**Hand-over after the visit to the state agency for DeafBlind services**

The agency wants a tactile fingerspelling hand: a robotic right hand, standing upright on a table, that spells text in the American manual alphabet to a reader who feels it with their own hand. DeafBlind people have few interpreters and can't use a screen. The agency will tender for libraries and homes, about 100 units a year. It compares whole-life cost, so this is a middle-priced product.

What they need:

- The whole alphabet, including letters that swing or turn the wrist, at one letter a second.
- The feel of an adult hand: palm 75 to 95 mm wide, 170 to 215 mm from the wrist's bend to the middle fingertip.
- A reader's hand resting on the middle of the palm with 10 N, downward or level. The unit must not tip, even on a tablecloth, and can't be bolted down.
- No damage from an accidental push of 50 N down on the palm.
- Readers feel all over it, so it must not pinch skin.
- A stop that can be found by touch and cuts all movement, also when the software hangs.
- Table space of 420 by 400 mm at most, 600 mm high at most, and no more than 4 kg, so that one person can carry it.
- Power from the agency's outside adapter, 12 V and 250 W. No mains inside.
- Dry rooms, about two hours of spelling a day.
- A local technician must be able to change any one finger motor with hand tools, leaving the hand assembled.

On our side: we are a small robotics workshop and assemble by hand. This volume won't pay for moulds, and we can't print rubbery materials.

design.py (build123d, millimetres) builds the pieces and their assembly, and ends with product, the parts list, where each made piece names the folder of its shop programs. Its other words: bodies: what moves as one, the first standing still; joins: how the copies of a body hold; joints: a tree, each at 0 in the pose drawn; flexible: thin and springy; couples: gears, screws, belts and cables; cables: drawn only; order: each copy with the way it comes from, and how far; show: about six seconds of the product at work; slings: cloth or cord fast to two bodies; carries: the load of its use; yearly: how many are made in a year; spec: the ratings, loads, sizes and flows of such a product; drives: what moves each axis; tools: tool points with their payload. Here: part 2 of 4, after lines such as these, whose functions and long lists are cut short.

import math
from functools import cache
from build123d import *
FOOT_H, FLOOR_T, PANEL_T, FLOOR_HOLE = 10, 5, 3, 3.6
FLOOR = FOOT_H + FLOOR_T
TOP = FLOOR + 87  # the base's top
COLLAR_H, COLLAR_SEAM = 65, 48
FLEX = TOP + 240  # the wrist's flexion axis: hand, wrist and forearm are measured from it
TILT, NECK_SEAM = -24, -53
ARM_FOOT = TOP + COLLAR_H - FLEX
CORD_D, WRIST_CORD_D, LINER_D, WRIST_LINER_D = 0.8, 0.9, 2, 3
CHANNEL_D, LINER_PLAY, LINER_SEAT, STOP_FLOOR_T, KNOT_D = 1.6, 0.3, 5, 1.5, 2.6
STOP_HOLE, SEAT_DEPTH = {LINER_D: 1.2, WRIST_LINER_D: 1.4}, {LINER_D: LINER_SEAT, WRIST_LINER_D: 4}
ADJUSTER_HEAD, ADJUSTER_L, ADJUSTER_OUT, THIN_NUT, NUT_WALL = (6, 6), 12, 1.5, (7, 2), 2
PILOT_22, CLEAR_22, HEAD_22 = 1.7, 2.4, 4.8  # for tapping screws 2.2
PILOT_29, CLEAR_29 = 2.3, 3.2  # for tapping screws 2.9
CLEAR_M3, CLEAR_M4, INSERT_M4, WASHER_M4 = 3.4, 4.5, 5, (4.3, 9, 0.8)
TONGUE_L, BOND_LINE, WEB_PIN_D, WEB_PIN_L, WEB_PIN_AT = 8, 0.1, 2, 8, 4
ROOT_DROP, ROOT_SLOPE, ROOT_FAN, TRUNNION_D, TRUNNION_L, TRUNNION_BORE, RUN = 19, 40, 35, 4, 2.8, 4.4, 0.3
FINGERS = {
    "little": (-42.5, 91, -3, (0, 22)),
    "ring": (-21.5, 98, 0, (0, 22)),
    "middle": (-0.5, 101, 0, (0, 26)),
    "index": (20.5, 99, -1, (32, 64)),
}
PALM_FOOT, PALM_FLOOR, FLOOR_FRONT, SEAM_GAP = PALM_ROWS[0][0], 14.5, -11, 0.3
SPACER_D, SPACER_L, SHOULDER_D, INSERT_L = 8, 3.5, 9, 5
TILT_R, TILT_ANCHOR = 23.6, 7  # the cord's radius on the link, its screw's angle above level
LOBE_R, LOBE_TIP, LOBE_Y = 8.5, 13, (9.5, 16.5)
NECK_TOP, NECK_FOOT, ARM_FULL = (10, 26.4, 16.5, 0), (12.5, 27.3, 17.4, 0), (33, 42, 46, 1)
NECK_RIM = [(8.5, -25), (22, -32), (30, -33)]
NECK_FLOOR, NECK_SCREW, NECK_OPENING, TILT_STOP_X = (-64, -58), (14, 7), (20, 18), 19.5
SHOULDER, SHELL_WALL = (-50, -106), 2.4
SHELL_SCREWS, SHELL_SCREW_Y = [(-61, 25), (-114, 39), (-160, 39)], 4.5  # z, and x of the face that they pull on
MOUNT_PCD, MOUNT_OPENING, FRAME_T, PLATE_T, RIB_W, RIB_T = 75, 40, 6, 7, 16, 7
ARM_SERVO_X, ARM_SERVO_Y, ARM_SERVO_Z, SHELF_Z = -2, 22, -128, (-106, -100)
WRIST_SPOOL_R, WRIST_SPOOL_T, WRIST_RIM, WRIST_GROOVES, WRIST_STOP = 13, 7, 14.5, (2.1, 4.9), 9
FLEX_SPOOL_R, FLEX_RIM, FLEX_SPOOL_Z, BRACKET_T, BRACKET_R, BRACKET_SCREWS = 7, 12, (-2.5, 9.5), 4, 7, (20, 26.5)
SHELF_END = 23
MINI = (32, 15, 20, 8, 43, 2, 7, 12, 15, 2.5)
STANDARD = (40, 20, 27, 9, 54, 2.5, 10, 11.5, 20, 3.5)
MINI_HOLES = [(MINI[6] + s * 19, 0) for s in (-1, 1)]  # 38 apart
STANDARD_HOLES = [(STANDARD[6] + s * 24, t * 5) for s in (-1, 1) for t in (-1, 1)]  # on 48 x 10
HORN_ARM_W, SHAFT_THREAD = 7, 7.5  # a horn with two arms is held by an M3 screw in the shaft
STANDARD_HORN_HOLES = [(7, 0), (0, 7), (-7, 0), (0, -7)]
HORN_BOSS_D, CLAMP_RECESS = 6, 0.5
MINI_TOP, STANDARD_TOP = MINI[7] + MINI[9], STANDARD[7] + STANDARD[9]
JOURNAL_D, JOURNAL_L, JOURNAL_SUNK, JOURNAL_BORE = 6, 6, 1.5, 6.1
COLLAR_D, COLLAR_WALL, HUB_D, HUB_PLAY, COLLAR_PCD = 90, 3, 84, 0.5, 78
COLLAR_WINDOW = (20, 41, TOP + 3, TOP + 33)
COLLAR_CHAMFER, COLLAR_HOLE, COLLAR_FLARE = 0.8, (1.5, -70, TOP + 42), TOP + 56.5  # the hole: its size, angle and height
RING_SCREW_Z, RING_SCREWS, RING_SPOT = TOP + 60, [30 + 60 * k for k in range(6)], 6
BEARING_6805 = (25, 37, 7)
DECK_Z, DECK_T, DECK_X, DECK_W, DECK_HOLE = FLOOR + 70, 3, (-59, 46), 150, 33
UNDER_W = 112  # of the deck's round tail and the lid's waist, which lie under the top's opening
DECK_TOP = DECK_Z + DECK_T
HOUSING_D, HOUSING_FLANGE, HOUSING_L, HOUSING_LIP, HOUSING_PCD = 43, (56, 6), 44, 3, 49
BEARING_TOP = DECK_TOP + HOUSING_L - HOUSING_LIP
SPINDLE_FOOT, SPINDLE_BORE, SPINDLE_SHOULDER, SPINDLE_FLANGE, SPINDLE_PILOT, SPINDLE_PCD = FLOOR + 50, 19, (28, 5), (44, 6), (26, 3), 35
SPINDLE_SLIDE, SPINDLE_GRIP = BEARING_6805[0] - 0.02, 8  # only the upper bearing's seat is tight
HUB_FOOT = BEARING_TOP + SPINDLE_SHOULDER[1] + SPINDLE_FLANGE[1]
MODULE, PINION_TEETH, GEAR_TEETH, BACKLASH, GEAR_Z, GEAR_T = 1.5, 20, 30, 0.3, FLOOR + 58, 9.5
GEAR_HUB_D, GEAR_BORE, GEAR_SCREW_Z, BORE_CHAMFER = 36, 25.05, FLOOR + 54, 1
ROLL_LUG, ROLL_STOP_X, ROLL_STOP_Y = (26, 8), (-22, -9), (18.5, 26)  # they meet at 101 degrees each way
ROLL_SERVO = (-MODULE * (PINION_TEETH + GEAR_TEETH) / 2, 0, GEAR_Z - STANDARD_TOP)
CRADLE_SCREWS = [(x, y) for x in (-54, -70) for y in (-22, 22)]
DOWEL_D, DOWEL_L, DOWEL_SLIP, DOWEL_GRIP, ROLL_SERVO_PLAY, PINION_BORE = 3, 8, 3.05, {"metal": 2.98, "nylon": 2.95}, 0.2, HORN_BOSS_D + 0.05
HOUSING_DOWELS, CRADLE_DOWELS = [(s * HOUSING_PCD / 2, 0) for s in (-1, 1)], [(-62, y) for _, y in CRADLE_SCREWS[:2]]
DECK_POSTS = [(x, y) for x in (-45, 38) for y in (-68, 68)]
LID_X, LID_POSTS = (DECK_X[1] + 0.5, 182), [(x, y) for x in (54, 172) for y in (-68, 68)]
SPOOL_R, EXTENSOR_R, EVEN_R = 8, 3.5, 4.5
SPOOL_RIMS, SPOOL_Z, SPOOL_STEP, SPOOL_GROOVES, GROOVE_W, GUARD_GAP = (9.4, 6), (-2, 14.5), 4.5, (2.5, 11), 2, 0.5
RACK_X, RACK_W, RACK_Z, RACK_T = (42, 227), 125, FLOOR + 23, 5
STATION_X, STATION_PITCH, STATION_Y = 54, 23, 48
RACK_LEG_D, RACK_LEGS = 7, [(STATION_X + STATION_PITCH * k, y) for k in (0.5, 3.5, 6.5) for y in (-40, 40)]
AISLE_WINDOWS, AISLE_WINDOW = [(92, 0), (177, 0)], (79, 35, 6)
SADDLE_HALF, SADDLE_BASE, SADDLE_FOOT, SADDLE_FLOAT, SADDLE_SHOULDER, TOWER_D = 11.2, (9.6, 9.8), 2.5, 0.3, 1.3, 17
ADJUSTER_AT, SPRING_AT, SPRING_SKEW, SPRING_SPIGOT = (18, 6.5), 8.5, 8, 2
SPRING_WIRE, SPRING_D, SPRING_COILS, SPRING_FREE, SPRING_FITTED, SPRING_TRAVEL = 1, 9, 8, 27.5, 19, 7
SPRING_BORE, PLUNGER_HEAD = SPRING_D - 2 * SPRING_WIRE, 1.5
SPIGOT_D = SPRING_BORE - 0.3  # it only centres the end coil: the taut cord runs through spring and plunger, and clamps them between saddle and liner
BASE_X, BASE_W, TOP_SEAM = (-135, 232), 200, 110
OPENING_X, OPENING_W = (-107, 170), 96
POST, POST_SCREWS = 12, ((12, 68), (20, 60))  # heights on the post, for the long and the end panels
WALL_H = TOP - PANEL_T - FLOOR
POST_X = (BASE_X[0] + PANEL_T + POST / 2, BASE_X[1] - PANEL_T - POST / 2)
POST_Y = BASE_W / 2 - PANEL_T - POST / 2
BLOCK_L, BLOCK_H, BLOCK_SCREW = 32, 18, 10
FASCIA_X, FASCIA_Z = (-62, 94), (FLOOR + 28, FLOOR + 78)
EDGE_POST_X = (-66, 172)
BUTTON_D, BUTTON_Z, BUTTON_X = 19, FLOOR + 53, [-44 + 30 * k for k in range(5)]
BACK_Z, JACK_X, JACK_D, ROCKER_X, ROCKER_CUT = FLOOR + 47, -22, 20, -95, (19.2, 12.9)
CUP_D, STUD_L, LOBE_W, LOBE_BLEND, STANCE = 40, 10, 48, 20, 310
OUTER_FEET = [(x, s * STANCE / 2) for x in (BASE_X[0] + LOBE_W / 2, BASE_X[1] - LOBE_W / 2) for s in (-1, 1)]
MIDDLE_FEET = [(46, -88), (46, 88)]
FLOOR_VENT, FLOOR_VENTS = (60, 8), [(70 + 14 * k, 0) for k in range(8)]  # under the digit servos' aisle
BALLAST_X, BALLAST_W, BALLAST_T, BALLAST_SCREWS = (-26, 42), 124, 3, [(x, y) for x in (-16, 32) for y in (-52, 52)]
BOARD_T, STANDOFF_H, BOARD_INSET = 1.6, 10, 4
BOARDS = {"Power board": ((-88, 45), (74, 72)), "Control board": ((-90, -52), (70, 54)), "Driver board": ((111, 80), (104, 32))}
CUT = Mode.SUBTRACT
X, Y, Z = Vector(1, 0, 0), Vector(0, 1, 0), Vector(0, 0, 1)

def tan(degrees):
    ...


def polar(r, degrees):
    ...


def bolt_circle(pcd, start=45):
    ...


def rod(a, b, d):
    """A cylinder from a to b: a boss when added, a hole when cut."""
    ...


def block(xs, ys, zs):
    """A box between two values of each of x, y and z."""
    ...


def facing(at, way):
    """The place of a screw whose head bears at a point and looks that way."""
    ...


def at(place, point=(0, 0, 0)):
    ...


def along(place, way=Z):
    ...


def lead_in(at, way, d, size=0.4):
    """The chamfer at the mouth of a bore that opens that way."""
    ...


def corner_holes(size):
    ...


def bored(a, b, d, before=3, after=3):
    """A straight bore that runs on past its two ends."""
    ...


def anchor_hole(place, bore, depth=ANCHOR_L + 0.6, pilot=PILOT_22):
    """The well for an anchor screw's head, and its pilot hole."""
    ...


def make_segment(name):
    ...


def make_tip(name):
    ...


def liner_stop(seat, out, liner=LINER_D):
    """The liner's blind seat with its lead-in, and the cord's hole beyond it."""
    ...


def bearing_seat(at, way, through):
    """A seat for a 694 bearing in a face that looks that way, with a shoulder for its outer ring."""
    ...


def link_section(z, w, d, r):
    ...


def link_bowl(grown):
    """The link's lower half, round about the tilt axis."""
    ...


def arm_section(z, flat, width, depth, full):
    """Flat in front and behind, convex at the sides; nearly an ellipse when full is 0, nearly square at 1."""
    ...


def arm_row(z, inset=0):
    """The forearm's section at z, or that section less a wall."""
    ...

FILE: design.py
@cache
def make_neck():
    floor, deck = NECK_FLOOR
    with BuildPart() as neck:
        add(Solid.make_loft([arm_section(NECK_SEAM, *NECK_FOOT), arm_section(NECK_RIM[0][1], *NECK_TOP)], ruled=True))
        with BuildSketch(Plane.XZ):  # the rim falls away to both sides
            Polygon(*[(-x, z) for x, z in reversed(NECK_RIM)], *NECK_RIM, (30, 0), (-30, 0), align=None)
        extrude(amount=30, both=True, mode=CUT)
        add(Solid.extrude(Face(arm_section(floor, 11, SHELL_SCREWS[0][1], 14.8, 0.1)), Z * (NECK_SEAM - floor)))  # the spigot
        add(link_bowl(0.6), mode=CUT)
        add(Solid.extrude(Face(link_section(deck, 22, 11.5, 8)), Z * (TILT - deck)), mode=CUT)
        add(block((-30, 30), (-3.4, 3.4), (-37, 0)), mode=CUT)  # room for the tilt cords' screws
        add(block((-TILT_R, TILT_R), (-1.2, 1.2), (NECK_SEAM + 3, 0)), mode=CUT)  # and for the cords
        for side in (-1, 1):
            with BuildSketch(Plane.XZ.offset(-side * sum(LOBE_Y) / 2)):
                with BuildLine():
                    ThreePointArc((-LOBE_R, TILT), (0, TILT - LOBE_R), (LOBE_R, TILT))
                    TangentArc((LOBE_R, TILT), (0, TILT + LOBE_TIP), tangent=(0, 1))
                    TangentArc((-LOBE_R, TILT), (0, TILT + LOBE_TIP), tangent=(0, 1))
                make_face()
                fillet(vertices().sort_by(Axis.Y)[-1], 3)
            extrude(amount=(LOBE_Y[1] - LOBE_Y[0]) / 2, both=True)
            add(rod((0, side * LOBE_Y[1], TILT), (0, side * 20, TILT), 14), mode=CUT)
            for cutter in bearing_seat((0, side * LOBE_Y[1], TILT), Y * side, LOBE_Y[1] - LOBE_Y[0]):
                add(cutter, mode=CUT)
            add(liner_stop((side * TILT_STOP_X, 0, floor), (side * TILT_STOP_X, 0, deck), WRIST_LINER_D), mode=CUT)
            z, x = SHELL_SCREWS[0]
            add([rod((side * (x + 1), y, z), (side * (x - 6.5), y, z), PILOT_22) for y in (-SHELL_SCREW_Y, SHELL_SCREW_Y)], mode=CUT)
        with BuildSketch(Plane.XY.offset(floor)):
            RectangleRounded(*NECK_OPENING, 5)
            with GridLocations(2 * NECK_SCREW[0], 2 * NECK_SCREW[1], 2, 2):
                Circle(CLEAR_29 / 2)
        extrude(amount=deck - floor, mode=CUT)
    return neck.part


# ================================================================ forearm
def arm_loft(inset, past=0):
    low, high, count = ARM_FOOT - past, NECK_SEAM - SEAM_GAP + past, 22
    return Solid.make_loft([arm_section(*arm_row(low + (high - low) * k / (count - 1), inset)) for k in range(count)])


def shell_screws():
    """The front shell's screws; the back shell is the same piece, turned round."""
    return [facing((side * (x + 1.6), -SHELL_SCREW_Y, z), X * side) for z, x in SHELL_SCREWS for side in (-1, 1)]


@cache
def make_forearm_shell():
    with BuildPart() as shell:
        add(arm_loft(0))
        add(arm_loft(SHELL_WALL, 1), mode=CUT)
        split(bisect_by=Plane.XZ.offset(SEAM_GAP), keep=Keep.TOP)
        for z, x in SHELL_SCREWS:  # pads that bear on the frame and the neck
            for side in (-1, 1):
                with BuildSketch(Plane.XZ.offset(SEAM_GAP)):
                    out = [arm_row(z + h)[2] - 1.6 for h in (-7, 5)]
                    Polygon((side * x, z - 3), (side * out[0], z - 7), (side * out[1], z + 5), (side * x, z + 4), align=None)
                extrude(amount=2 * SHELL_SCREW_Y - 1.5)
        for place in shell_screws():
            add([rod((0, 0, 0), (0, 0, 8), HEAD_22).moved(place), rod((0, 0, 0), (0, 0, -3), CLEAR_22).moved(place)], mode=CUT)
        z, x = SHELL_SCREWS[0]  # the top screws share one well across the seam
        add([block((s * (x + 1.6), s * (x + 10)), (-SHELL_SCREW_Y, 0), (z - HEAD_22 / 2, z + HEAD_22 / 2)) for s in (-1, 1)], mode=CUT)
    return shell.part


ARM_CORD_X = [ARM_SERVO_X + STANDARD_TOP + groove for groove in WRIST_GROOVES]
ARM_SERVOS = {name: Plane((ARM_SERVO_X, side * ARM_SERVO_Y, ARM_SERVO_Z), x_dir=-Z, z_dir=X).location for name, side in (("tilt", -1), ("flexion", 1))}
FRAME_TOP, BRACKET_Z = NECK_FLOOR[0], sum(SHELF_Z) / 2
# x and y of each wrist cord's stop on the shelf: the outer one is a plain seat, the inner one has the adjuster
SHELF_STOPS = {name: [(x, side * (ARM_SERVO_Y + s * WRIST_STOP)) for x, s in zip(ARM_CORD_X, (1, -1))] for name, side in (("tilt", -1), ("flexion", 1))}
SHELF_FACES = [Pos(*adjusted, SHELF_Z[1]) for _, adjusted in SHELF_STOPS.values()]


def adjuster_way(face, deep):
    """An adjuster's hole in the wall that has that face, and the slot, open toward its x, that the inner nut slides into."""
    half, thick = THIN_NUT[0] / 2 + 0.15, THIN_NUT[1] + 0.3
    return [rod((0, 0, 0), (0, 0, -deep), CLEAR_M4).moved(face), block((-4.3, 8), (-half, half), (-NUT_WALL, -NUT_WALL - thick)).moved(face)]


def servo_window(sizes, holes, pilot, depth, play=0.6):
    """What a plate loses for a servo that stands on it: the window for its case, and pilot holes for its ears."""
    length, width, off = sizes[0] + play, sizes[1] + play, sizes[6]
    return [block((off - length / 2, off + length / 2), (-width / 2, width / 2), (-depth, 0))] + [rod((x, y, 0), (x, y, -depth), pilot) for x, y in holes]


@cache
def make_forearm_frame():
    """Carries the wrist and its two servos."""
    floor, x = ARM_FOOT + FRAME_T, SHELL_SCREWS[1][1]
    edge = [(x, floor), (x, -108), (37, -97), (32.5, -84), (26.5, -70), (24, FRAME_TOP)]
    with BuildPart() as frame:
        add(Solid.extrude(Face(arm_section(*arm_row(ARM_FOOT, SHELL_WALL + RUN))), Z * FRAME_T))
        with BuildSketch(Plane.XZ):
            Polygon(*edge, *[(u - RIB_T, z) for u, z in reversed(edge)], align=None)
            mirror(about=Plane.YZ)
        extrude(amount=RIB_W / 2, both=True)
        with BuildSketch(Plane.XY.offset(FRAME_TOP)):
            RectangleRounded(47, 24, 7)
        extrude(amount=-PLATE_T)
        for side in (-1, 1):  # the servos' plates, and the shelf where their liners stop
            near, far = side * (ARM_SERVO_Y - 13.5), side * (ARM_SERVO_Y + 13.5)
            add(block((ARM_SERVO_X - PLATE_T, ARM_SERVO_X), (near, far), (floor, SHELF_Z[1])))
            add(block((ARM_SERVO_X, SHELF_END), (near, far), SHELF_Z))
        add(block((ARM_CORD_X[0] - 2, x - 5), (-RIB_W / 2 - 1, RIB_W / 2 + 1), SHELF_Z))
        add([cutter.moved(place) for place in ARM_SERVOS.values() for cutter in servo_window(STANDARD, STANDARD_HOLES, PILOT_29, PLATE_T)], mode=CUT)
        for (plain, _), face in zip(SHELF_STOPS.values(), SHELF_FACES):
            add(liner_stop((*plain, SHELF_Z[1]), (*plain, SHELF_Z[0]), WRIST_LINER_D), mode=CUT)
            add(adjuster_way(face, SHELF_Z[1] - SHELF_Z[0]), mode=CUT)
        add([rod((SHELF_END, y, BRACKET_Z), (SHELF_END - 6.5, y, BRACKET_Z), PILOT_29) for y in BRACKET_SCREWS], mode=CUT)
        with BuildSketch(Plane.XY.offset(ARM_FOOT)):
            Circle(MOUNT_OPENING / 2)
            with Locations(bolt_circle(MOUNT_PCD)):
                Circle(CLEAR_M4 / 2)
        extrude(amount=FRAME_T, mode=CUT)
        with BuildSketch(Plane.XY.offset(FRAME_TOP)):
            RectangleRounded(*NECK_OPENING, 5)
            with GridLocations(2 * NECK_SCREW[0], 2 * NECK_SCREW[1], 2, 2):
                Circle(PILOT_29 / 2)
            with Locations((TILT_STOP_X, 0), (-TILT_STOP_X, 0)):
                Circle(WRIST_LINER_D / 2 + 0.7)
        extrude(amount=-2 * PLATE_T, mode=CUT)
        add([rod((s * u, y, z), (s * (u - RIB_T), y, z), PILOT_22) for z, u in SHELL_SCREWS[1:] for s in (-1, 1) for y in (-SHELL_SCREW_Y, SHELL_SCREW_Y)], mode=CUT)
    return frame.part


def spool_blank(rim, heights, grooves, wide, ties):
    """A drum with a groove for each cord: (height, cord's radius, cord). Each cord is knotted outside a hole in the nearer flange."""
    low, high = heights
    corners = [(0, low), (rim, low)]
    for z, radius, cord in grooves:
        corners += [(rim, z - wide / 2), (radius - cord / 2, z - wide / 2), (radius - cord / 2, z + wide / 2), (rim, z + wide / 2)]
    with BuildPart() as wheel:
        with BuildSketch(Plane.XZ):
            Polygon(*corners, (rim, high), (0, high), align=None)
        revolve(axis=Axis.Z)
        for (z, radius, _), face, (r, angle) in zip(grooves, heights, ties):
            add(bored((*polar(radius + 0.4, angle), z), (*polar(r, angle), face), STOP_HOLE[WRIST_LINER_D], 0, 1), mode=CUT)
    return wheel.part


def horn_arms(sizes, grown=0):
    with BuildSketch() as arms:
        SlotOverall(sizes[8] + 2 * grown, HORN_ARM_W + 2 * grown, rotation=90)
    return arms.sketch.faces()[0]


def spool_core(sizes, heights):
    """What a spool loses for its horn, whose two arms carry the torque, for its screw and for its journal."""
    low, high = heights
    pocket = Solid.extrude(horn_arms(sizes, 0.1), Z * low)
    return [pocket, rod((0, 0, 0), (0, 0, high), CLEAR_29), rod((0, 0, high - JOURNAL_SUNK), (0, 0, high), JOURNAL_D + 0.1)]


def mini_spool(radii):
    """Stepped, so that the spring lies close to it. Each cord is knotted in a well under its groove."""
    (low, high), (wide, narrow) = SPOOL_Z, SPOOL_RIMS
    grooves = [[(rim, z - GROOVE_W / 2), (r - CORD_D / 2, z - GROOVE_W / 2), (r - CORD_D / 2, z + GROOVE_W / 2), (rim, z + GROOVE_W / 2)] for rim, z, r in zip(SPOOL_RIMS, SPOOL_GROOVES, radii)]
    (lower, upper), knot = SPOOL_GROOVES, SPOOL_STEP + KNOT_D
    with BuildPart() as wheel:
        with BuildSketch(Plane.XZ):
            Polygon((0, low), (wide, low), *grooves[0], (wide, SPOOL_STEP), (narrow, SPOOL_STEP), *grooves[1], (narrow, high), (0, high), align=None)
        revolve(axis=Axis.Z)
        add(spool_core(MINI, SPOOL_Z), mode=CUT)
        add([rod((wide - 2.6, 0, low), (wide - 2.6, 0, 0), KNOT_D), rod((wide - 2.6, 0, -0.5), (radii[0], 0, lower), STOP_HOLE[LINER_D])], mode=CUT)
        add([rod((narrow - 3, 0, knot), (narrow, 0, knot), KNOT_D), rod((radii[1], 0, knot), (radii[1], 0, upper), STOP_HOLE[LINER_D])], mode=CUT)
    return wheel.part


@cache
def make_digit_spool():
    return mini_spool((SPOOL_R, EXTENSOR_R))


@cache
def make_even_spool():
    """For two cords of the same travel."""
    return mini_spool((EVEN_R, EVEN_R))


@cache
def make_flexion_spool():
    """Two thirds of the palm's pulley, so that the servo is geared down."""
    low, high = FLEX_SPOOL_Z
    with BuildPart() as wheel:
        add(spool_blank(FLEX_RIM, (low, WRIST_SPOOL_T), [(z, FLEX_SPOOL_R, WRIST_CORD_D) for z in WRIST_GROOVES], 1.8, [(9, 0), (9, 0)]))
        add(rod((0, 0, WRIST_SPOOL_T), (0, 0, high), JOURNAL_D + 4))
        add(spool_core(STANDARD, FLEX_SPOOL_Z), mode=CUT)
    return wheel.part


@cache
def make_spool_bracket():
    """Carries the far end of the flexion spool."""
    near, far = BRACKET_SCREWS[0] - 3.5, BRACKET_SCREWS[1] + 3.5
    with BuildPart() as bracket:
        with BuildSketch(Plane.YZ.offset(SHELF_END)):
            Polygon((near, SHELF_Z[1] + 1), (ARM_SERVO_Y - BRACKET_R, ARM_SERVO_Z), (ARM_SERVO_Y + BRACKET_R, ARM_SERVO_Z), (far, SHELF_Z[1] + 1), align=None)
            with Locations((ARM_SERVO_Y, ARM_SERVO_Z)):
                Circle(BRACKET_R)
                Circle(JOURNAL_BORE / 2, mode=CUT)
            with Locations([(y, BRACKET_Z) for y in BRACKET_SCREWS]):
                Circle(CLEAR_M3 / 2, mode=CUT)
        extrude(amount=BRACKET_T)
        add(lead_in((SHELF_END + BRACKET_T, ARM_SERVO_Y, ARM_SERVO_Z), X, JOURNAL_BORE, 0.3), mode=CUT)
    return bracket.part


@cache
def make_wrist_spool():
    with BuildPart() as wheel:
        add(spool_blank(WRIST_RIM, (0, WRIST_SPOOL_T), [(z, WRIST_SPOOL_R, WRIST_CORD_D) for z in WRIST_GROOVES], 1.8, [(11.8, 45), (11.8, 45)]))
        add(rod((0, 0, WRIST_SPOOL_T - CLAMP_RECESS), (0, 0, WRIST_SPOOL_T), STANDARD[8] + 0.6), mode=CUT)
        with BuildSketch(Plane.XY):
            Circle(HORN_BOSS_D / 2 + 0.15)
            with Locations(STANDARD_HORN_HOLES):
                Circle(CLEAR_M3 / 2)
        extrude(amount=WRIST_SPOOL_T, mode=CUT)
    return wheel.part


# ================================================================ roll axis
COLLAR_TOP, COLLAR_SPLIT = TOP + COLLAR_H, TOP + COLLAR_SEAM
HUB_BASE_T, HUB_NECK_D, HUB_SKIRT = 6, 44, 10
RING_SEATS = [facing((*polar(COLLAR_D / 2, a), RING_SCREW_Z), polar(1, a)) for a in RING_SCREWS]


@cache
def make_upper_collar():
    """Turns with the forearm, and flares from the round collar to the forearm's section."""
    r, flare = COLLAR_D / 2, COLLAR_FLARE
    marks = [-126, -54, 0, 54, 126, 180, 234]
    ring = Wire([Edge.make_three_point_arc(*[(*polar(r, a), flare) for a in (start, (start + end) / 2, end)]) for start, end in zip(marks, marks[1:])])
    with BuildPart() as collar:
        add(rod((0, 0, COLLAR_SPLIT + SEAM_GAP), (0, 0, flare), COLLAR_D))
        add(Solid.make_loft([ring, arm_section(COLLAR_TOP, ARM_FULL[0], r, *ARM_FULL[2:])], ruled=True))
        add(rod((0, 0, COLLAR_SPLIT), (0, 0, COLLAR_TOP), HUB_D + HUB_PLAY), mode=CUT)
        add([cutter for place in RING_SEATS for cutter in anchor_hole(place, RING_SPOT, 6, CLEAR_29)], mode=CUT)
    return collar.part


@cache
def make_roll_hub():
    """Joins the spindle to the forearm frame."""
    r, neck, base, skirt = HUB_D / 2, HUB_NECK_D / 2, HUB_FOOT + HUB_BASE_T, COLLAR_TOP - HUB_SKIRT
    pilot_r, pilot_top = SPINDLE_PILOT[0] / 2 + 0.15, HUB_FOOT + SPINDLE_PILOT[1] + 0.3
    with BuildPart() as hub:
        with BuildSketch(Plane.XZ):
            Polygon((pilot_r + 0.5, HUB_FOOT), (neck + 4, HUB_FOOT), (neck + 4, COLLAR_TOP - 5), (r - 3, COLLAR_TOP - 5), (r - 3, skirt), (r, skirt), (r, COLLAR_TOP - 0.5), (r - 0.5, COLLAR_TOP), (neck, COLLAR_TOP), (neck, base), (SPINDLE_BORE / 2 + 2, base), (SPINDLE_BORE / 2 + 1, base - 1), (SPINDLE_BORE / 2 + 1, pilot_top), (pilot_r, pilot_top), (pilot_r, HUB_FOOT + 0.5), align=None)
        revolve(axis=Axis.Z)
        with BuildSketch(Plane.XY.offset(skirt)):  # spokes, for the inserts and the collar's screws
            with PolarLocations((neck + r) / 2 + 0.5, 4, 45):
                Rectangle(r - neck - 3, 9)
            with PolarLocations(r - 5.5, len(RING_SCREWS), RING_SCREWS[0]):
                Rectangle(8, 7)
        extrude(amount=COLLAR_TOP - 4 - skirt)
        with Locations([(x, y, COLLAR_TOP) for x, y in bolt_circle(MOUNT_PCD)]):
            Hole(INSERT_M4 / 2, INSERT_L + 2.5)
        with Locations([(x, y, base) for x, y in bolt_circle(SPINDLE_PCD)]):
            Hole(CLEAR_M3 / 2, HUB_BASE_T)
        add([rod((*polar(r - 8, a), RING_SCREW_Z), (*polar(r + 1, a), RING_SCREW_Z), PILOT_29) for a in RING_SCREWS], mode=CUT)
    return hub.part


@cache
def make_lower_collar():
    inner, outer, low, high = COLLAR_WINDOW
    with BuildPart() as collar:
        with BuildSketch(Plane.XY.offset(DECK_TOP)):
            Circle(COLLAR_D / 2)
            Circle(COLLAR_D / 2 - COLLAR_WALL, mode=CUT)
        extrude(amount=COLLAR_SPLIT - SEAM_GAP - DECK_TOP)
        chamfer(collar.edges().group_by(Axis.Z)[-1].sort_by(SortBy.RADIUS)[-1], COLLAR_CHAMFER)
        d, angle, z = COLLAR_HOLE
        add(rod((0, 0, z), (*polar(COLLAR_D, angle), z), d), mode=CUT)
        with BuildSketch(Plane.XY.offset(DECK_TOP)):
            with Locations(bolt_circle(COLLAR_PCD)):
                Circle(4.5)
                Circle(PILOT_29 / 2, mode=CUT)
        extrude(amount=10)
        with BuildSketch(Plane.XZ):
            with BuildLine():
                Polyline((inner, low), (inner, high), (outer, high))
                TangentArc((outer, high), (inner, low), tangent=(0, -1))
            make_face()
            fillet(vertices(), 1.5)
            mirror(about=Plane.YZ)
        extrude(amount=COLLAR_D, both=True, mode=CUT)
    return collar.part


def turned(profile):
    """A ring from its (diameter, z) corners."""
    with BuildPart() as ring:
        with BuildSketch(Plane.XZ):
            Polygon(*[(d / 2, z) for d, z in profile], align=None)
        revolve(axis=Axis.Z)
    return ring.part


HOUSING_OUTSIDE = [(HOUSING_FLANGE[0] - 1, 0), (HOUSING_FLANGE[0], 0.5), (HOUSING_FLANGE[0], HOUSING_FLANGE[1]), (HOUSING_D, HOUSING_FLANGE[1]), (HOUSING_D, HOUSING_L - 0.5), (HOUSING_D - 1, HOUSING_L)]
HOUSING_INSIDE = [(BEARING_6805[1] + 1, 0), (BEARING_6805[1], 0.5), (BEARING_6805[1], HOUSING_L - HOUSING_LIP), (DECK_HOLE, HOUSING_L - HOUSING_LIP), (DECK_HOLE, HOUSING_L)]


@cache
def make_bearing_housing():
    """Both 6805 bearings go into one bore, against the lip."""
    with BuildPart() as housing:
        add(turned(HOUSING_OUTSIDE + HOUSING_INSIDE[::-1]))
        with Locations([(x, y, HOUSING_FLANGE[1]) for x, y in bolt_circle(HOUSING_PCD)]):
            Hole(3 / 2, HOUSING_FLANGE[1])  # M3
        with Locations([(x, y, HOUSING_FLANGE[1]) for x, y in HOUSING_DOWELS]):
            Hole(DOWEL_GRIP["metal"] / 2, HOUSING_FLANGE[1])
    return housing.part


SLEEVE_L = HOUSING_L - HOUSING_LIP - 2 * BEARING_6805[2]


@cache
def make_bearing_sleeve():
    """Keeps the outer rings apart."""
    with BuildPart() as sleeve:
        with BuildSketch():
            Circle(BEARING_6805[1] / 2 - 0.2)
            Circle(DECK_HOLE / 2, mode=CUT)
        extrude(amount=SLEEVE_L)
    return sleeve.part


SPINDLE_L = HUB_FOOT + SPINDLE_PILOT[1] - SPINDLE_FOOT
SPINDLE_SEAT, SPINDLE_UNDER, SPINDLE_FACE = BEARING_TOP - SPINDLE_FOOT, BEARING_TOP + SPINDLE_SHOULDER[1] - SPINDLE_FOOT, HUB_FOOT - SPINDLE_FOOT
SPINDLE_SHAFT = [(SPINDLE_SLIDE - 1, 0), (SPINDLE_SLIDE, 0.5), (SPINDLE_SLIDE, SPINDLE_SEAT - SPINDLE_GRIP - 1), (BEARING_6805[0], SPINDLE_SEAT - SPINDLE_GRIP)]
SPINDLE_SHAFT += [(BEARING_6805[0], SPINDLE_SEAT), (SPINDLE_SHOULDER[0], SPINDLE_SEAT), (SPINDLE_SHOULDER[0], SPINDLE_UNDER), (SPINDLE_FLANGE[0], SPINDLE_UNDER)]
SPINDLE_HEAD = [(SPINDLE_FLANGE[0], SPINDLE_FACE), (SPINDLE_PILOT[0], SPINDLE_FACE), (SPINDLE_PILOT[0], SPINDLE_L - 0.5), (SPINDLE_PILOT[0] - 1, SPINDLE_L)]


@cache
def make_roll_spindle():
    """Hollow, for the liners and the wrist servos' leads."""
    cross, mouth = GEAR_SCREW_Z - SPINDLE_FOOT, SPINDLE_BORE + 2 * BORE_CHAMFER
    with BuildPart() as spindle:
        add(turned(SPINDLE_SHAFT + SPINDLE_HEAD + [(mouth, SPINDLE_L), (SPINDLE_BORE, SPINDLE_L - BORE_CHAMFER), (SPINDLE_BORE, BORE_CHAMFER), (mouth, 0)]))
        with Locations([(x, y, SPINDLE_FACE) for x, y in bolt_circle(SPINDLE_PCD)]):
            Hole(3 / 2, SPINDLE_FLANGE[1])  # M3
        add(rod((0, 0, cross), (0, -BEARING_6805[0], cross), 3), mode=CUT)  # M3
    return spindle.part


def gear_outline(teeth, phase=0):
    """Involute teeth, 20 degrees."""
    pitch = MODULE * teeth / 2
    base, root, tip = pitch * math.cos(math.radians(20)), pitch - 1.25 * MODULE, pitch + MODULE
    involute = lambda r: math.degrees(math.sqrt(r * r - base * base) / base - math.acos(base / r))
    half = lambda r: math.degrees((math.pi * MODULE / 2 - BACKLASH / 2) / (2 * pitch)) + involute(pitch) - involute(r)
    radii = [base + (tip - base) * k / 4 for k in range(5)]
    edges = []
    for k in range(teeth):
        mid = phase + 360 * k / teeth
        up, down = ([polar(r, mid + s * half(r)) for r in radii] for s in (-1, 1))
        foot, heel, next_foot = polar(root, mid - half(base)), polar(root, mid + half(base)), polar(root, mid + 360 / teeth - half(base))
        edges += [Edge.make_line(foot, up[0]), Edge.make_spline([Vector(p) for p in up]), Edge.make_line(up[-1], down[-1])]
        edges += [Edge.make_spline([Vector(p) for p in down[::-1]]), Edge.make_line(down[0], heel), Edge.make_line(heel, next_foot)]
    return Face(Wire(edges))


GEAR_SCREW = facing((0, -GEAR_HUB_D / 2 + 0.5, GEAR_SCREW_Z), -Y)


@cache
def make_roll_gear():
    """A cross screw into the spindle carries its torque. Its lug meets the cradle before a hand can twist the liners off."""
    with BuildPart() as gear:
        add(Solid.extrude(gear_outline(GEAR_TEETH).moved(Pos(0, 0, GEAR_Z)), Z * GEAR_T))
        add(rod((0, 0, SPINDLE_FOOT), (0, 0, GEAR_Z), GEAR_HUB_D))
        add(block((0, ROLL_LUG[0]), (-ROLL_LUG[1] / 2, ROLL_LUG[1] / 2), (SPINDLE_FOOT, GEAR_Z)))
        add(rod((0, 0, GEAR_Z), (0, 0, DECK_TOP - RUN), SPINDLE_SHOULDER[0]))
        add(rod((0, 0, SPINDLE_FOOT), (0, 0, DECK_TOP), GEAR_BORE), mode=CUT)
        add(lead_in((0, 0, DECK_TOP - RUN), Z, GEAR_BORE, 0.3), mode=CUT)
        add([rod((0, 0, 0), (0, 0, 3), 6.5).moved(GEAR_SCREW), rod((0, 0, 0), (0, 0, -8), CLEAR_29).moved(GEAR_SCREW)], mode=CUT)
    return gear.part

@cache
def make_roll_pinion():
    with BuildPart() as pinion:
        add(Solid.extrude(gear_outline(PINION_TEETH, 180 / PINION_TEETH), Z * GEAR_T))
        with Locations((0, 0, GEAR_T)):
            Hole(PINION_BORE / 2)
        add(lead_in((0, 0, 0), -Z, PINION_BORE, 0.3), mode=CUT)
        with Locations([(x, y, GEAR_T) for x, y in STANDARD_HORN_HOLES]):
            CounterBoreHole(CLEAR_M3 / 2, 3.1, GEAR_T - WRIST_SPOOL_T + CLAMP_RECESS)
    return pinion.part


ROLL_SERVO_PLACE = Pos(*ROLL_SERVO) * Rot(0, 0, 180)


@cache
def make_servo_cradle():
    """Hangs the roll servo under the deck, and carries the roll's two end stops."""
    seat = ROLL_SERVO[2]
    (near, _), (far, side) = CRADLE_SCREWS[0], CRADLE_SCREWS[-1]
    with BuildPart() as cradle:
        add(block((far - 6, ROLL_SERVO[0] + 18), (-side - 4, side + 4), (seat - PLATE_T, seat)))
        fillet(cradle.edges().filter_by(Axis.Z).group_by(Axis.X)[0], 3)
        add([block(ROLL_STOP_X, [s * y for y in ROLL_STOP_Y], (seat - PLATE_T, GEAR_Z - 1)) for s in (-1, 1)])
        add([block((ROLL_STOP_X[0] - 6, ROLL_STOP_X[0]), [s * y for y in ROLL_STOP_Y], (seat, seat + 5)) for s in (-1, 1)])
        with BuildSketch(Plane.XY.offset(seat)):
            with Locations(((near + far) / 2, -side), ((near + far) / 2, side)):
                RectangleRounded(near - far + 8, 7.6, 2)
        extrude(amount=DECK_Z - seat)
        add([cutter.moved(ROLL_SERVO_PLACE) for cutter in servo_window(STANDARD, STANDARD_HOLES, PILOT_29, PLATE_T, ROLL_SERVO_PLAY)], mode=CUT)
        with Locations([(x, y, DECK_Z) for x, y in CRADLE_SCREWS]):
            Hole(PILOT_29 / 2, 9)
        with Locations([(x, y, DECK_Z) for x, y in CRADLE_DOWELS]):
            Hole(DOWEL_GRIP["nylon"] / 2, DOWEL_L)
    return cradle.part


# ================================================================ servo rack
# The digits' drives, in the order of their stations, each with the cords of its spool's lower and upper groove
FIRST_CORDS, OUTER_CORDS = ("first flexor", "first extensor"), ("outer flexor", "outer extensor")
FINGER_CORDS = {"knuckle": FIRST_CORDS, "middle": OUTER_CORDS, "spread": ("right spread", "left spread")}
THUMB_CORDS = {"opposition": ("front turn", "back turn"), "root": FIRST_CORDS, "middle": OUTER_CORDS}
DIGIT_DRIVES = [(f"{digit} {joint}", cords) for digit in ["thumb", *reversed(FINGERS)] for joint, cords in (THUMB_CORDS if digit == "thumb" else FINGER_CORDS).items()]
STATIONS = [(STATION_X + STATION_PITCH * ((k + 1) // 2), -1 if k % 2 else 1) for k in range(len(DIGIT_DRIVES))]
STATION_PLACES = [Pos(x, side * STATION_Y, RACK_Z) * Rot(0, 0, -90 * side) for x, side in STATIONS]
ADJUSTER_FACE = Plane((*ADJUSTER_AT, MINI_TOP + SPOOL_GROOVES[0]), x_dir=Z, z_dir=X).location
SPRING_SEAT = Rot(0, 0, -SPRING_SKEW) * facing((SPRING_AT, -EXTENSOR_R, MINI_TOP + SPOOL_GROOVES[1]), X)  # in line with the extensor as it leaves the spool
PLUNGER_PLACE = SPRING_SEAT * Pos(0, 0, SPRING_FITTED)
SADDLE_ROOF = MINI_TOP + SPOOL_Z[1] + GUARD_GAP
SADDLE_TOP = MINI_TOP + SPOOL_Z[1] - JOURNAL_SUNK + JOURNAL_L - GUARD_GAP


def spool_radii(cords):
    return (SPOOL_R, EXTENSOR_R) if "flexor" in cords[0] else (EVEN_R, EVEN_R)


@cache
def make_servo_rack():
    """Bears the servos' weight."""
    with BuildPart() as rack:
        add(block(RACK_X, (-RACK_W / 2, RACK_W / 2), (RACK_Z - RACK_T, RACK_Z)))
        fillet(rack.edges().filter_by(Axis.Z), 3)
        with BuildSketch(Plane.XY.offset(RACK_Z)):
            with Locations(AISLE_WINDOWS):
                RectangleRounded(*AISLE_WINDOW)
        extrude(amount=-RACK_T, mode=CUT)
        add([rod((x, y, FLOOR), (x, y, RACK_Z - RACK_T), RACK_LEG_D) for x, y in RACK_LEGS])
        add([cutter.moved(place) for place in STATION_PLACES for cutter in servo_window(MINI, MINI_HOLES, PILOT_22, RACK_T)], mode=CUT)
        add([rod((x, y, FLOOR), (x, y, FLOOR + 10), PILOT_29) for x, y in RACK_LEGS], mode=CUT)
    return rack.part


@cache
def make_spool_saddle():
    """One for each digit servo: it seats both liners, bears the spool's journal and guards its grooves, closer than a cord is thick, so the cords' pull stays within it.
    It centres itself on the journal before the ears' screws are tightened. With these two and the horn's screw out, it lifts off with its spool still strung, and the servo is free."""
    length, width, _, above, span, ear, off, *_ = MINI
    (half, deck), (wide, narrow) = SADDLE_BASE, (2 * (rim + GUARD_GAP) for rim in SPOOL_RIMS)
    step, (x, y) = MINI_TOP + SPOOL_STEP + GUARD_GAP, ADJUSTER_AT
    with BuildPart() as saddle:
        with BuildSketch(Plane.XY.offset(ear)), Locations((off, 0)):
            RectangleRounded(span, 2 * half, 3)
        extrude(amount=deck - ear)
        add([rod((0, 0, ear), (0, 0, step + SADDLE_SHOULDER), 2 * SADDLE_HALF), rod((0, 0, step), (0, 0, SADDLE_TOP), TOWER_D)])
        add(block((0, x), (2 * y - SADDLE_HALF, SADDLE_HALF), (above, step + SADDLE_SHOULDER)))  # the adjuster's wall
        add([rod((0, 0, -SPRING_AT), (0, 0, 0), SPRING_D + 0.8).moved(SPRING_SEAT), rod((0, 0, 0), (0, 0, SPRING_SPIGOT), SPIGOT_D).moved(SPRING_SEAT)])
        # room for the servo and the spool, and the journal's bore
        reach = length / 2 + SADDLE_FLOAT
        add(block((off - reach, off + reach), (-width / 2 - SADDLE_FLOAT, width / 2 + SADDLE_FLOAT), (0, above + SADDLE_FLOAT)), mode=CUT)
        add([rod((0, 0, 0), (0, 0, step), wide), rod((0, 0, step), (0, 0, SADDLE_ROOF), narrow)], mode=CUT)
        add([rod((0, 0, SADDLE_ROOF), (0, 0, SADDLE_TOP), JOURNAL_BORE), lead_in((0, 0, SADDLE_TOP), Z, JOURNAL_BORE, 0.3)], mode=CUT)
        # the cords' ways, and the screws' wells
        add(adjuster_way(ADJUSTER_FACE, x - 3), mode=CUT)
        add(rod((0, 0, -SPRING_AT), (0, 0, SPRING_SPIGOT), KNOT_D).moved(SPRING_SEAT), mode=CUT)
        for (u, _), side in zip(MINI_HOLES, (-1, 1)):
            with BuildSketch(Plane.XY.offset(ear + SADDLE_FOOT)):
                SlotCenterPoint((u + 2 * side, 0), (u, 0), HEAD_22)
            extrude(amount=step, mode=CUT)
            add(rod((u, 0, ear), (u, 0, deck), 2.2 + 2 * SADDLE_FLOAT), mode=CUT)
    return saddle.part


@cache
def make_cord_spring():
    return make_ring(SPRING_BORE, SPRING_D, 0, SPRING_FITTED)


@cache
def make_liner_plunger():
    """A liner's end cap, which rides on the spring; its nose is the spring's stop."""
    nose, slim = SPRING_FITTED - SPRING_TRAVEL - SPRING_SPIGOT, SPRING_BORE - 0.8
    outside = [(slim - 1, -nose), (slim, 0.5 - nose), (slim, -SPRING_SPIGOT - 0.5), (SPIGOT_D, -SPRING_SPIGOT), (SPIGOT_D, 0), (SPRING_D, 0), (SPRING_D, PLUNGER_HEAD)]
    seat, floor, hole = LINER_D + LINER_PLAY, PLUNGER_HEAD - LINER_SEAT, STOP_HOLE[LINER_D]
    return turned(outside + [(seat + 0.6, PLUNGER_HEAD), (seat, PLUNGER_HEAD - 0.3), (seat, floor), (hole, floor), (hole, floor - STOP_FLOOR_T), (KNOT_D, floor - STOP_FLOOR_T), (KNOT_D, -nose)])


# ================================================================ base
CORNER_POSTS = [(x, y) for x in POST_X for y in (-POST_Y, POST_Y)]
POSTS = CORNER_POSTS + [(x, y) for x in EDGE_POST_X for y in (-POST_Y, POST_Y)] + [(POST_X[0], 0)]
BOARD_POSTS = {name: [(cx + x, cy + y) for x, y in corner_holes(size)] for name, ((cx, cy), size) in BOARDS.items()}
LONG_SCREWS = [(x, FLOOR + h) for x in POST_X for h in POST_SCREWS[0]] + [(TOP_SEAM + s * BLOCK_SCREW, TOP - PANEL_T - BLOCK_H + 6) for s in (-1, 1)]
END_SCREWS = [(y, FLOOR + h) for y in (-POST_Y, POST_Y) for h in POST_SCREWS[1]]
TOP_SCREWS = POSTS + [(TOP_SEAM + s * 6, y) for s in (-1, 1) for y in (-POST_Y, POST_Y)]


def plate(xs, ys, thick, holes, corner=0, less=(), more=()):
    """A laser-cut rectangle, lying flat; holes: (diameter, centres)."""
    with BuildPart() as cut:
        with BuildSketch():
            with Locations((sum(xs) / 2, sum(ys) / 2)):
                Rectangle(xs[1] - xs[0], ys[1] - ys[0])
            if corner:
                fillet(vertices(), corner)
            for lobe in more:
                add(lobe)
            for d, centres in holes:
                with Locations([(x, y) for x, y in centres if more or xs[0] < x < xs[1]]):
                    Circle(d / 2, mode=CUT)
            for opening in less:
                add(opening, mode=CUT)
        extrude(amount=thick)
    return cut.part


BASE_Y, WALL_Z = (-BASE_W / 2, BASE_W / 2), (FLOOR, TOP - PANEL_T)


@cache
def make_base_floor():
    """Birch plywood, for its stiffness across the lobes."""
    standoffs = [p for posts in BOARD_POSTS.values() for p in posts]
    with BuildPart() as sole:
        with BuildSketch() as outline:
            with Locations((sum(BASE_X) / 2, 0)):
                Rectangle(BASE_X[1] - BASE_X[0], BASE_W)
            with Locations([(x, 0) for x, y in OUTER_FEET if y > 0]):
                SlotCenterToCenter(STANCE, LOBE_W, rotation=90)
            fillet([v for v in outline.vertices() if abs(abs(v.Y) - BASE_W / 2) < 0.01 and BASE_X[0] + 1 < v.X < BASE_X[1] - 1], LOBE_BLEND)
            for d, centres in ((FLOOR_HOLE, POSTS + RACK_LEGS + standoffs + BALLAST_SCREWS), (CLEAR_M4, DECK_POSTS + LID_POSTS + OUTER_FEET + MIDDLE_FEET)):
                with Locations(centres):
                    Circle(d / 2, mode=CUT)
            with Locations(FLOOR_VENTS):
                SlotOverall(*FLOOR_VENT, rotation=90, mode=CUT)
        extrude(amount=FLOOR_T)
    return sole.part


@cache
def make_ballast_plate():
    """Its weight keeps the unit standing when a reader pushes at the fingertips."""
    return plate(BALLAST_X, (-BALLAST_W / 2, BALLAST_W / 2), BALLAST_T, [(3, BALLAST_SCREWS)], corner=3)  # M3


def top_plate(xs):
    opening = Pos(sum(OPENING_X) / 2, 0) * SlotOverall(OPENING_X[1] - OPENING_X[0], OPENING_W)
    return plate(xs, BASE_Y, PANEL_T, [(CLEAR_M3, TOP_SCREWS)], less=[opening])


@cache
def make_left_top():
    return top_plate((BASE_X[0], TOP_SEAM - 0.1))


@cache
def make_right_top():
    return top_plate((TOP_SEAM + 0.1, BASE_X[1]))


@cache
def make_front_panel():
    return plate(BASE_X, WALL_Z, PANEL_T, [(CLEAR_M3, LONG_SCREWS), (BUTTON_D + 0.3, [(x, BUTTON_Z) for x in BUTTON_X])])


@cache
def make_button_fascia():
    return plate(FASCIA_X, FASCIA_Z, PANEL_T, [(BUTTON_D + 0.3, [(x, BUTTON_Z) for x in BUTTON_X])], corner=3)


@cache
def make_back_panel():
    """With the jack, the switch and vents."""
    vents = [Pos(10 * k, BACK_Z) * SlotOverall(36, 4, rotation=90) for k in range(1, 9)]
    return plate(BASE_X, WALL_Z, PANEL_T, [(CLEAR_M3, LONG_SCREWS), (JACK_D + 0.3, [(JACK_X, BACK_Z)])], less=[Pos(ROCKER_X, BACK_Z) * Rectangle(*ROCKER_CUT), *vents])


@cache
def make_end_panel():
    return plate((BASE_Y[0] + PANEL_T + 0.1, BASE_Y[1] - PANEL_T - 0.1), WALL_Z, PANEL_T, [(CLEAR_M3, END_SCREWS)])


@cache
def make_deck():
    """Carries the arm."""
    holes = [(DECK_HOLE, [(0, 0)]), (CLEAR_M4, DECK_POSTS), (CLEAR_M3, bolt_circle(HOUSING_PCD) + bolt_circle(COLLAR_PCD) + CRADLE_SCREWS), (DOWEL_SLIP, HOUSING_DOWELS + CRADLE_DOWELS)]
    with BuildSketch() as tail, Locations((DECK_X[0], 0)):
        Circle(UNDER_W / 2)
    return plate(DECK_X, (-DECK_W / 2, DECK_W / 2), DECK_T, holes, corner=3, more=[tail.sketch])


@cache
def make_bay_lid():
    """Closes the servo bay under the top's opening. With it and the tops off, a driver reaches the three screws of every digit servo."""
    (near, _), (far, _) = LID_POSTS[0], LID_POSTS[-1]
    waist = [Pos((near + far) / 2, s * DECK_W / 2) * RectangleRounded(far - near - 14, DECK_W - UNDER_W, 6) for s in (-1, 1)]
    return plate(LID_X, (-DECK_W / 2, DECK_W / 2), PANEL_T, [(CLEAR_M4, LID_POSTS)], corner=3, less=waist)


@cache
def make_corner_post():
    with BuildPart() as post:
        Box(POST, POST, WALL_H, align=(Align.CENTER, Align.CENTER, Align.MIN))
        chamfer(post.edges().filter_by(Axis.Z), 1)
        add([rod((0, 0, 0), (0, 0, 9), PILOT_29), rod((0, 0, WALL_H), (0, 0, WALL_H - 9), PILOT_29)], mode=CUT)
        add([rod((0, -POST, h), (0, POST, h), PILOT_29) for h in POST_SCREWS[0]] + [rod((-POST, 0, h), (POST, 0, h), PILOT_29) for h in POST_SCREWS[1]], mode=CUT)
    return post.part


@cache
def make_seam_block():
    """Carries both tops where they meet."""
    with BuildPart() as seam:
        Box(BLOCK_L, POST, BLOCK_H, align=(Align.CENTER, Align.CENTER, Align.MIN))
        chamfer(seam.edges().filter_by(Axis.Z), 1)
        with Locations((-6, 0, BLOCK_H), (6, 0, BLOCK_H)):
            Hole(PILOT_29 / 2, 9)
        add([rod((s * BLOCK_SCREW, -POST, 6), (s * BLOCK_SCREW, POST, 6), PILOT_29) for s in (-1, 1)], mode=CUT)
    return seam.part


def bare_board(name):
    size = BOARDS[name][1]
    return plate((-size[0] / 2, size[0] / 2), (-size[1] / 2, size[1] / 2), BOARD_T, [(3.2, corner_holes(size))])


# ================================================================ one name for each printed digit piece and each board
def make_proximal_phalanx():
    return make_segment("Proximal phalanx")


def make_little_proximal_phalanx():
    return make_segment("Little proximal phalanx")


def make_middle_phalanx():
    return make_segment("Middle phalanx")


def make_little_middle_phalanx():
    return make_segment("Little middle phalanx")


def make_thumb_metacarpal():
    return make_segment("Thumb metacarpal")


def make_thumb_phalanx():
    return make_segment("Thumb phalanx")


def make_fingertip():
    return make_tip("Fingertip")


def make_thumb_tip():
    return make_tip("Thumb tip")


def make_power_board():
    return bare_board("Power board")


def make_control_board():
    return bare_board("Control board")


def make_driver_board():
    return bare_board("Driver board")


# ================================================================ bought parts
def screw(d, length, head_d, head_h, point, key=0):
    """Head on z = 0, shank downward; a hexagon socket if it has a key size, else a cross recess."""
    rim, top = (0.15, 0.2) if key else (0.5, 0.32)
    with BuildPart() as bolt:
        with BuildSketch(Plane.XZ):
            with BuildLine():
                Polyline((head_d * top, head_h), (0, head_h), (0, -length), (point[0] / 2, -length), (d / 2, point[1] - length), (d / 2, 0), (head_d / 2, 0), (head_d / 2, head_h * rim))
                RadiusArc((head_d / 2, head_h * rim), (head_d * top, head_h), -head_d * 0.45)
            make_face()
        revolve(axis=Axis.Z)
        with BuildSketch(Plane.XY.offset(head_h)):
            if key:
                RegularPolygon(key / 2, 6, major_radius=False)
            else:
                Rectangle(d, d / 4)
                Rectangle(d / 4, d)
        extrude(amount=-0.6 * head_h, mode=CUT)
    return bolt.part


def make_tapping_screw(d, length):
    return screw(d, length, 1.9 * d, 0.83 * d, (0.2 * d, 0.8 * d))


def make_button_screw(d, length):
    return screw(d, length, 1.9 * d, 0.55 * d, (0.77 * d, 0.12 * d), key={3: 2, 4: 2.5}[d])


def make_horn_screw(length):
    return screw(3, length, 5.6, 2.4, (2.3, 0.36))


def make_ring(bore, outside, low, high):
    return turned([(bore, low), (outside, low), (outside, high), (bore, high)])


def make_inner_ring(bearing):
    bore, outside, width = bearing
    return make_ring(bore, bore + 0.32 * (outside - bore), 0, width)


def make_outer_ring(bearing):
    """With its balls and shields."""
    bore, outside, width = bearing
    gap, land = bore + 0.32 * (outside - bore) + 0.1, outside - 0.3 * (outside - bore)
    return turned([(gap, 0.3), (land, 0.3), (land, 0), (outside, 0), (outside, width), (land, width), (land, width - 0.3), (gap, width - 0.3)])


def make_hexagon(across, bore, length):
    """A nut or a standoff, tapped through."""
    with BuildPart() as hexagon:
        with BuildSketch():
            RegularPolygon(across / 2, 6, major_radius=False)
            Circle(bore / 2, mode=CUT)
        extrude(amount=length)
    return hexagon.part


def make_dome_nut():
    """M4."""
    with BuildPart() as nut:
        add(make_hexagon(7, 4, 3.2))
        with BuildSketch(Plane.XZ):
            with BuildLine():
                Polyline((0, 8), (0, 4.8), (2, 4.8), (2, 3.2), (3.3, 3.2), (3.3, 4.7))
                RadiusArc((3.3, 4.7), (0, 8), -3.3)
            make_face()
        revolve(axis=Axis.Z)
    return nut.part


def make_dowel(d, length):
    with BuildPart() as pin:
        Cylinder(d / 2, length, align=(Align.CENTER, Align.CENTER, Align.MIN))
        chamfer(pin.edges().filter_by(GeomType.CIRCLE), 0.3)
    return pin.part


def make_spring_pin():
    """Slotted, and drawn as it sits in its hole."""
    with BuildPart() as pin:
        add(turned([(WEB_PIN_D - 0.8, 0), (WEB_PIN_D, 0), (WEB_PIN_D, 0.4 - WEB_PIN_L), (WEB_PIN_D - 0.3, -WEB_PIN_L), (WEB_PIN_D - 0.8, -WEB_PIN_L)]))
        add(block((0, WEB_PIN_D), (-0.1, 0.1), (-WEB_PIN_L, 0)), mode=CUT)
    return pin.part


def make_adjuster(liner):
    """A hollow screw: its head, on z = 0, is the liner's seat."""
    (across, high), bore = ADJUSTER_HEAD, STOP_HOLE[liner]
    with BuildPart() as adjuster:
        add(make_hexagon(across, bore, high))
        add(make_ring(bore, 4, -ADJUSTER_L, 0))
        add(rod((0, 0, high - SEAT_DEPTH[liner]), (0, 0, high), liner + LINER_PLAY), mode=CUT)
    return adjuster.part


def make_servo_case(sizes, holes, hole_d):
    length, width, below, above, span, ear, off, horn, *_ = sizes
    with BuildPart() as case:
        add(block((off - length / 2, off + length / 2), (-width / 2, width / 2), (-below, above)))
        fillet(case.edges().filter_by(Axis.Z), 1)
        with BuildSketch():
            with Locations((off, 0)):
                RectangleRounded(span, width - 1, 1)
            with Locations(holes):
                Circle(hole_d / 2, mode=CUT)
        extrude(amount=ear)
        add(rod((0, 0, above), (0, 0, horn - 0.5), width - 1))  # the gear head
        add(rod((0, 0, above - 3), (0, 0, horn), HORN_BOSS_D + 0.1), mode=CUT)
    return case.part


def make_two_armed_horn(sizes):
    """The output shaft with its horn."""
    above, horn, thick = sizes[3], sizes[7], sizes[9]
    with BuildPart() as output:
        add(rod((0, 0, above - 3), (0, 0, horn + thick), HORN_BOSS_D))
        with BuildSketch(Plane.XY.offset(horn)):
            add(horn_arms(sizes))
        extrude(amount=thick)
        with Locations((0, 0, horn + thick)):
            Hole(3 / 2, SHAFT_THREAD)  # M3
    return output.part


def make_arm_horn():
    """The output shaft with its disc horn."""
    above, horn, disc_d, disc_t = STANDARD[3], *STANDARD[7:]
    with BuildPart() as output:
        add(rod((0, 0, above - 3), (0, 0, horn + disc_t + 2), HORN_BOSS_D))
        with BuildSketch(Plane.XY.offset(horn)):
            Circle(disc_d / 2)
            with Locations(STANDARD_HORN_HOLES):
                Circle(3 / 2, mode=CUT)  # M3
        extrude(amount=disc_t)
    return output.part


BUTTON_BODY = 22


def make_button(cap_d, cap_h):
    """A panel push button with an M19 x 1 barrel; the panel's face is z = 0."""
    with BuildPart() as button:
        add(turned([(0, -BUTTON_BODY), (BUTTON_D, -BUTTON_BODY), (BUTTON_D, 0), (BUTTON_D + 3, 0), (BUTTON_D + 3, 1), (BUTTON_D + 1, 2), (14, 2), (14, cap_h - 4), (cap_d, cap_h - 4), (cap_d, cap_h - 1.5), (cap_d - 4, cap_h), (0, cap_h)]))
        add([block((s * 4 - 1.4, s * 4 + 1.4), (-0.3, 0.3), (-BUTTON_BODY - 4, -BUTTON_BODY)) for s in (-1, 1)])
    return button.part


def make_rocker_switch():
    with BuildPart() as rocker:
        add([block((-9.5, 9.5), (-6.35, 6.35), (-11, 0)), block((-10.5, 10.5), (-7.5, 7.5), (0, 2))])
        add([block((s * 3.1, s * 3.9), (-2.4, 2.4), (-17.1, -11)) for s in (-1, 1)])
        with BuildSketch(Plane.XZ):
            Polygon((-8.3, 2), (8.3, 2), (8.3, 5.1), (-8.3, 3), align=None)
        extrude(amount=5, both=True)
    return rocker.part


JACK_BODY, JACK_POLE = 16, 3.5


def make_power_jack():
    """A round panel socket, with two solder cups behind."""
    with BuildPart() as jack:
        add(turned([(0, -JACK_BODY), (JACK_D, -JACK_BODY), (JACK_D, 0), (JACK_D + 5, 0), (JACK_D + 5, 2), (JACK_D + 1, 2), (JACK_D + 1, 8), (JACK_D - 3, 8), (JACK_D - 3, -4), (0, -4)]))
        add([rod((s * JACK_POLE, 0, -JACK_BODY - 4), (s * JACK_POLE, 0, 5), 3) for s in (-1, 1)])
    return jack.part


def make_foot():
    """A suction cup, pressed down, with an M4 stud."""
    return turned([(0, STUD_L), (4, STUD_L), (4, 0), (14, 0), (14, -5), (CUP_D, 1 - FOOT_H), (CUP_D, -FOOT_H), (CUP_D - 6, -FOOT_H), (10, 1.5 - FOOT_H), (0, 1.5 - FOOT_H)])


# ================================================================ where each copy stands, and in which order it is put
PLACES, BODIES, JOINS, JOINTS, COUPLES, DRIVES, SLINGS, CABLES, ORDER = {}, {"base": []}, [], [], [], [], [], [], []
HAND, HERE = Pos(0, 0, FLEX), Location()


def numbers(vector):
    return [round(v, 4) for v in vector]


def copy(piece, place, body):
    PLACES.setdefault(piece, []).append(place)
    name = f"{piece}-{len(PLACES[piece])}"
    BODIES.setdefault(body, []).append(name)
    return name


def step(steps, names, way=Z, travel=60):
    steps.append({"put": list(names), "from": numbers(way), "travel": travel} if steps else {"put": list(names)})


def put(steps, piece, place, body="base", way=Z, travel=60):
    name = copy(piece, place, body)
    step(steps, [name], way, travel)
    return name


def put_all(steps, piece, places, body="base", travel=25):
    """Screws and the like, each from its own +z; those that look the same way go in one step."""
    names, ways = [copy(piece, place, body) for place in places], {}
    for name, place in zip(names, places):
        ways.setdefault(tuple(numbers(along(place))), []).append(name)
    for way, some in ways.items():
        step(steps, some, way, travel)
    return names


def put_group(steps, name, group, way=Z, travel=100):
    """What was built aside, at the bench, goes in as one."""
    ORDER_GROUPS.append({"group": name, "steps": group})
    step(steps, ["@" + name], way, travel)


ORDER_GROUPS = []


def hinge(name, on, moves, point, axis, span=None, **more):
    JOINTS.append({"name": name, "type": "hinge", "on": on, "moves": moves, "at": numbers(point), "axis": numbers(axis), **({"range": list(span)} if span else {}), **more})


def rounded(d, corners, radius=None):
    """The way of a cord, tube or lead through (body, point) corners, straight between them and rounded at each."""
    radius, points = radius or 3.5 * d, [Vector(p) for _, p in corners]
    legs = [b - a for a, b in zip(points, points[1:])]
    through = [(corners[0][0], points[0], legs[0])]
    share = lambda k: 0.8 if k in (0, len(legs) - 1) else 0.48  # of a leg, that one bend may take
    for k, ((body, _), p, before, after) in enumerate(zip(corners[1:], points[1:], legs, legs[1:]), 1):
        reach = min(max(radius * tan(before.get_angle(after) / 2), d / 2), share(k - 1) * before.length, share(k) * after.length)
        through += [(body, p - before.normalized() * reach, before), (body, p + after.normalized() * reach, after)]
    through.append((corners[-1][0], points[-1], legs[-1]))
    return [[body, numbers(p), numbers(way.normalized())] for body, p, way in through]


def cable(d, finish, corners):
    CABLES.append({"d": d, "finish": finish, "through": rounded(d, corners)})


def on(body, place, *points):
    return [(body, at(place, p)) for p in points]


def put_feet(spots):
    step(ORDER, [copy("Foot", Pos(x, y, FOOT_H), "base") for x, y in spots], -Z, 20)
    put_all(ORDER, "Foot washer", [Pos(x, y, FLOOR) for x, y in spots])
    put_all(ORDER, "Foot nut", [Pos(x, y, FLOOR + WASHER_M4[2]) for x, y in spots])


def put_servo(steps, case, horn, place, body, joint, top):
    """A servo on its plate; gives its case and its horn."""
    turning = f"{joint} servo"
    pair = copy(case, place, body), copy(horn, place, turning)
    step(steps, pair, along(place), 50)
    hinge(turning, body, turning, at(place, (0, 0, top)), along(place))
    return pair


def put_journal(steps, screw, spool_top, turning):
    seat = spool_top * Pos(0, 0, -JOURNAL_SUNK)
    put(steps, "Spool journal", seat, turning, along(seat), 10)
    put_all(steps, screw, [seat * Pos(0, 0, JOURNAL_L)], turning, 30)


def put_arm_servo(steps, place, body, joint, wheel):
    """With the wheel that it turns; gives its case, its horn and that wheel."""
    turning, top, disc = f"{joint} servo", place * Pos(0, 0, STANDARD_TOP), joint != "flexion"
    pair = put_servo(steps, "Arm servo case", "Arm servo horn" if disc else "Flexion servo horn", place, body, joint, STANDARD_TOP)
    put_all(steps, "Short screw", [place * Pos(x, y, STANDARD[5]) for x, y in STANDARD_HOLES], body)
    wheel = put(steps, wheel, top, turning, along(place), 10)
    if disc:
        put_all(steps, "M3x10 screw", [top * Pos(x, y, WRIST_SPOOL_T - CLAMP_RECESS) for x, y in STANDARD_HORN_HOLES], turning)
    else:
        put(steps, "Spool bracket", HAND, body, X, 20)
        put_journal(steps, "Flexion horn screw", top * Pos(0, 0, FLEX_SPOOL_Z[1]), turning)
        put_all(steps, "Short screw", [HAND * facing((SHELF_END + BRACKET_T, y, BRACKET_Z), X) for y in BRACKET_SCREWS], body)
    return *pair, wheel
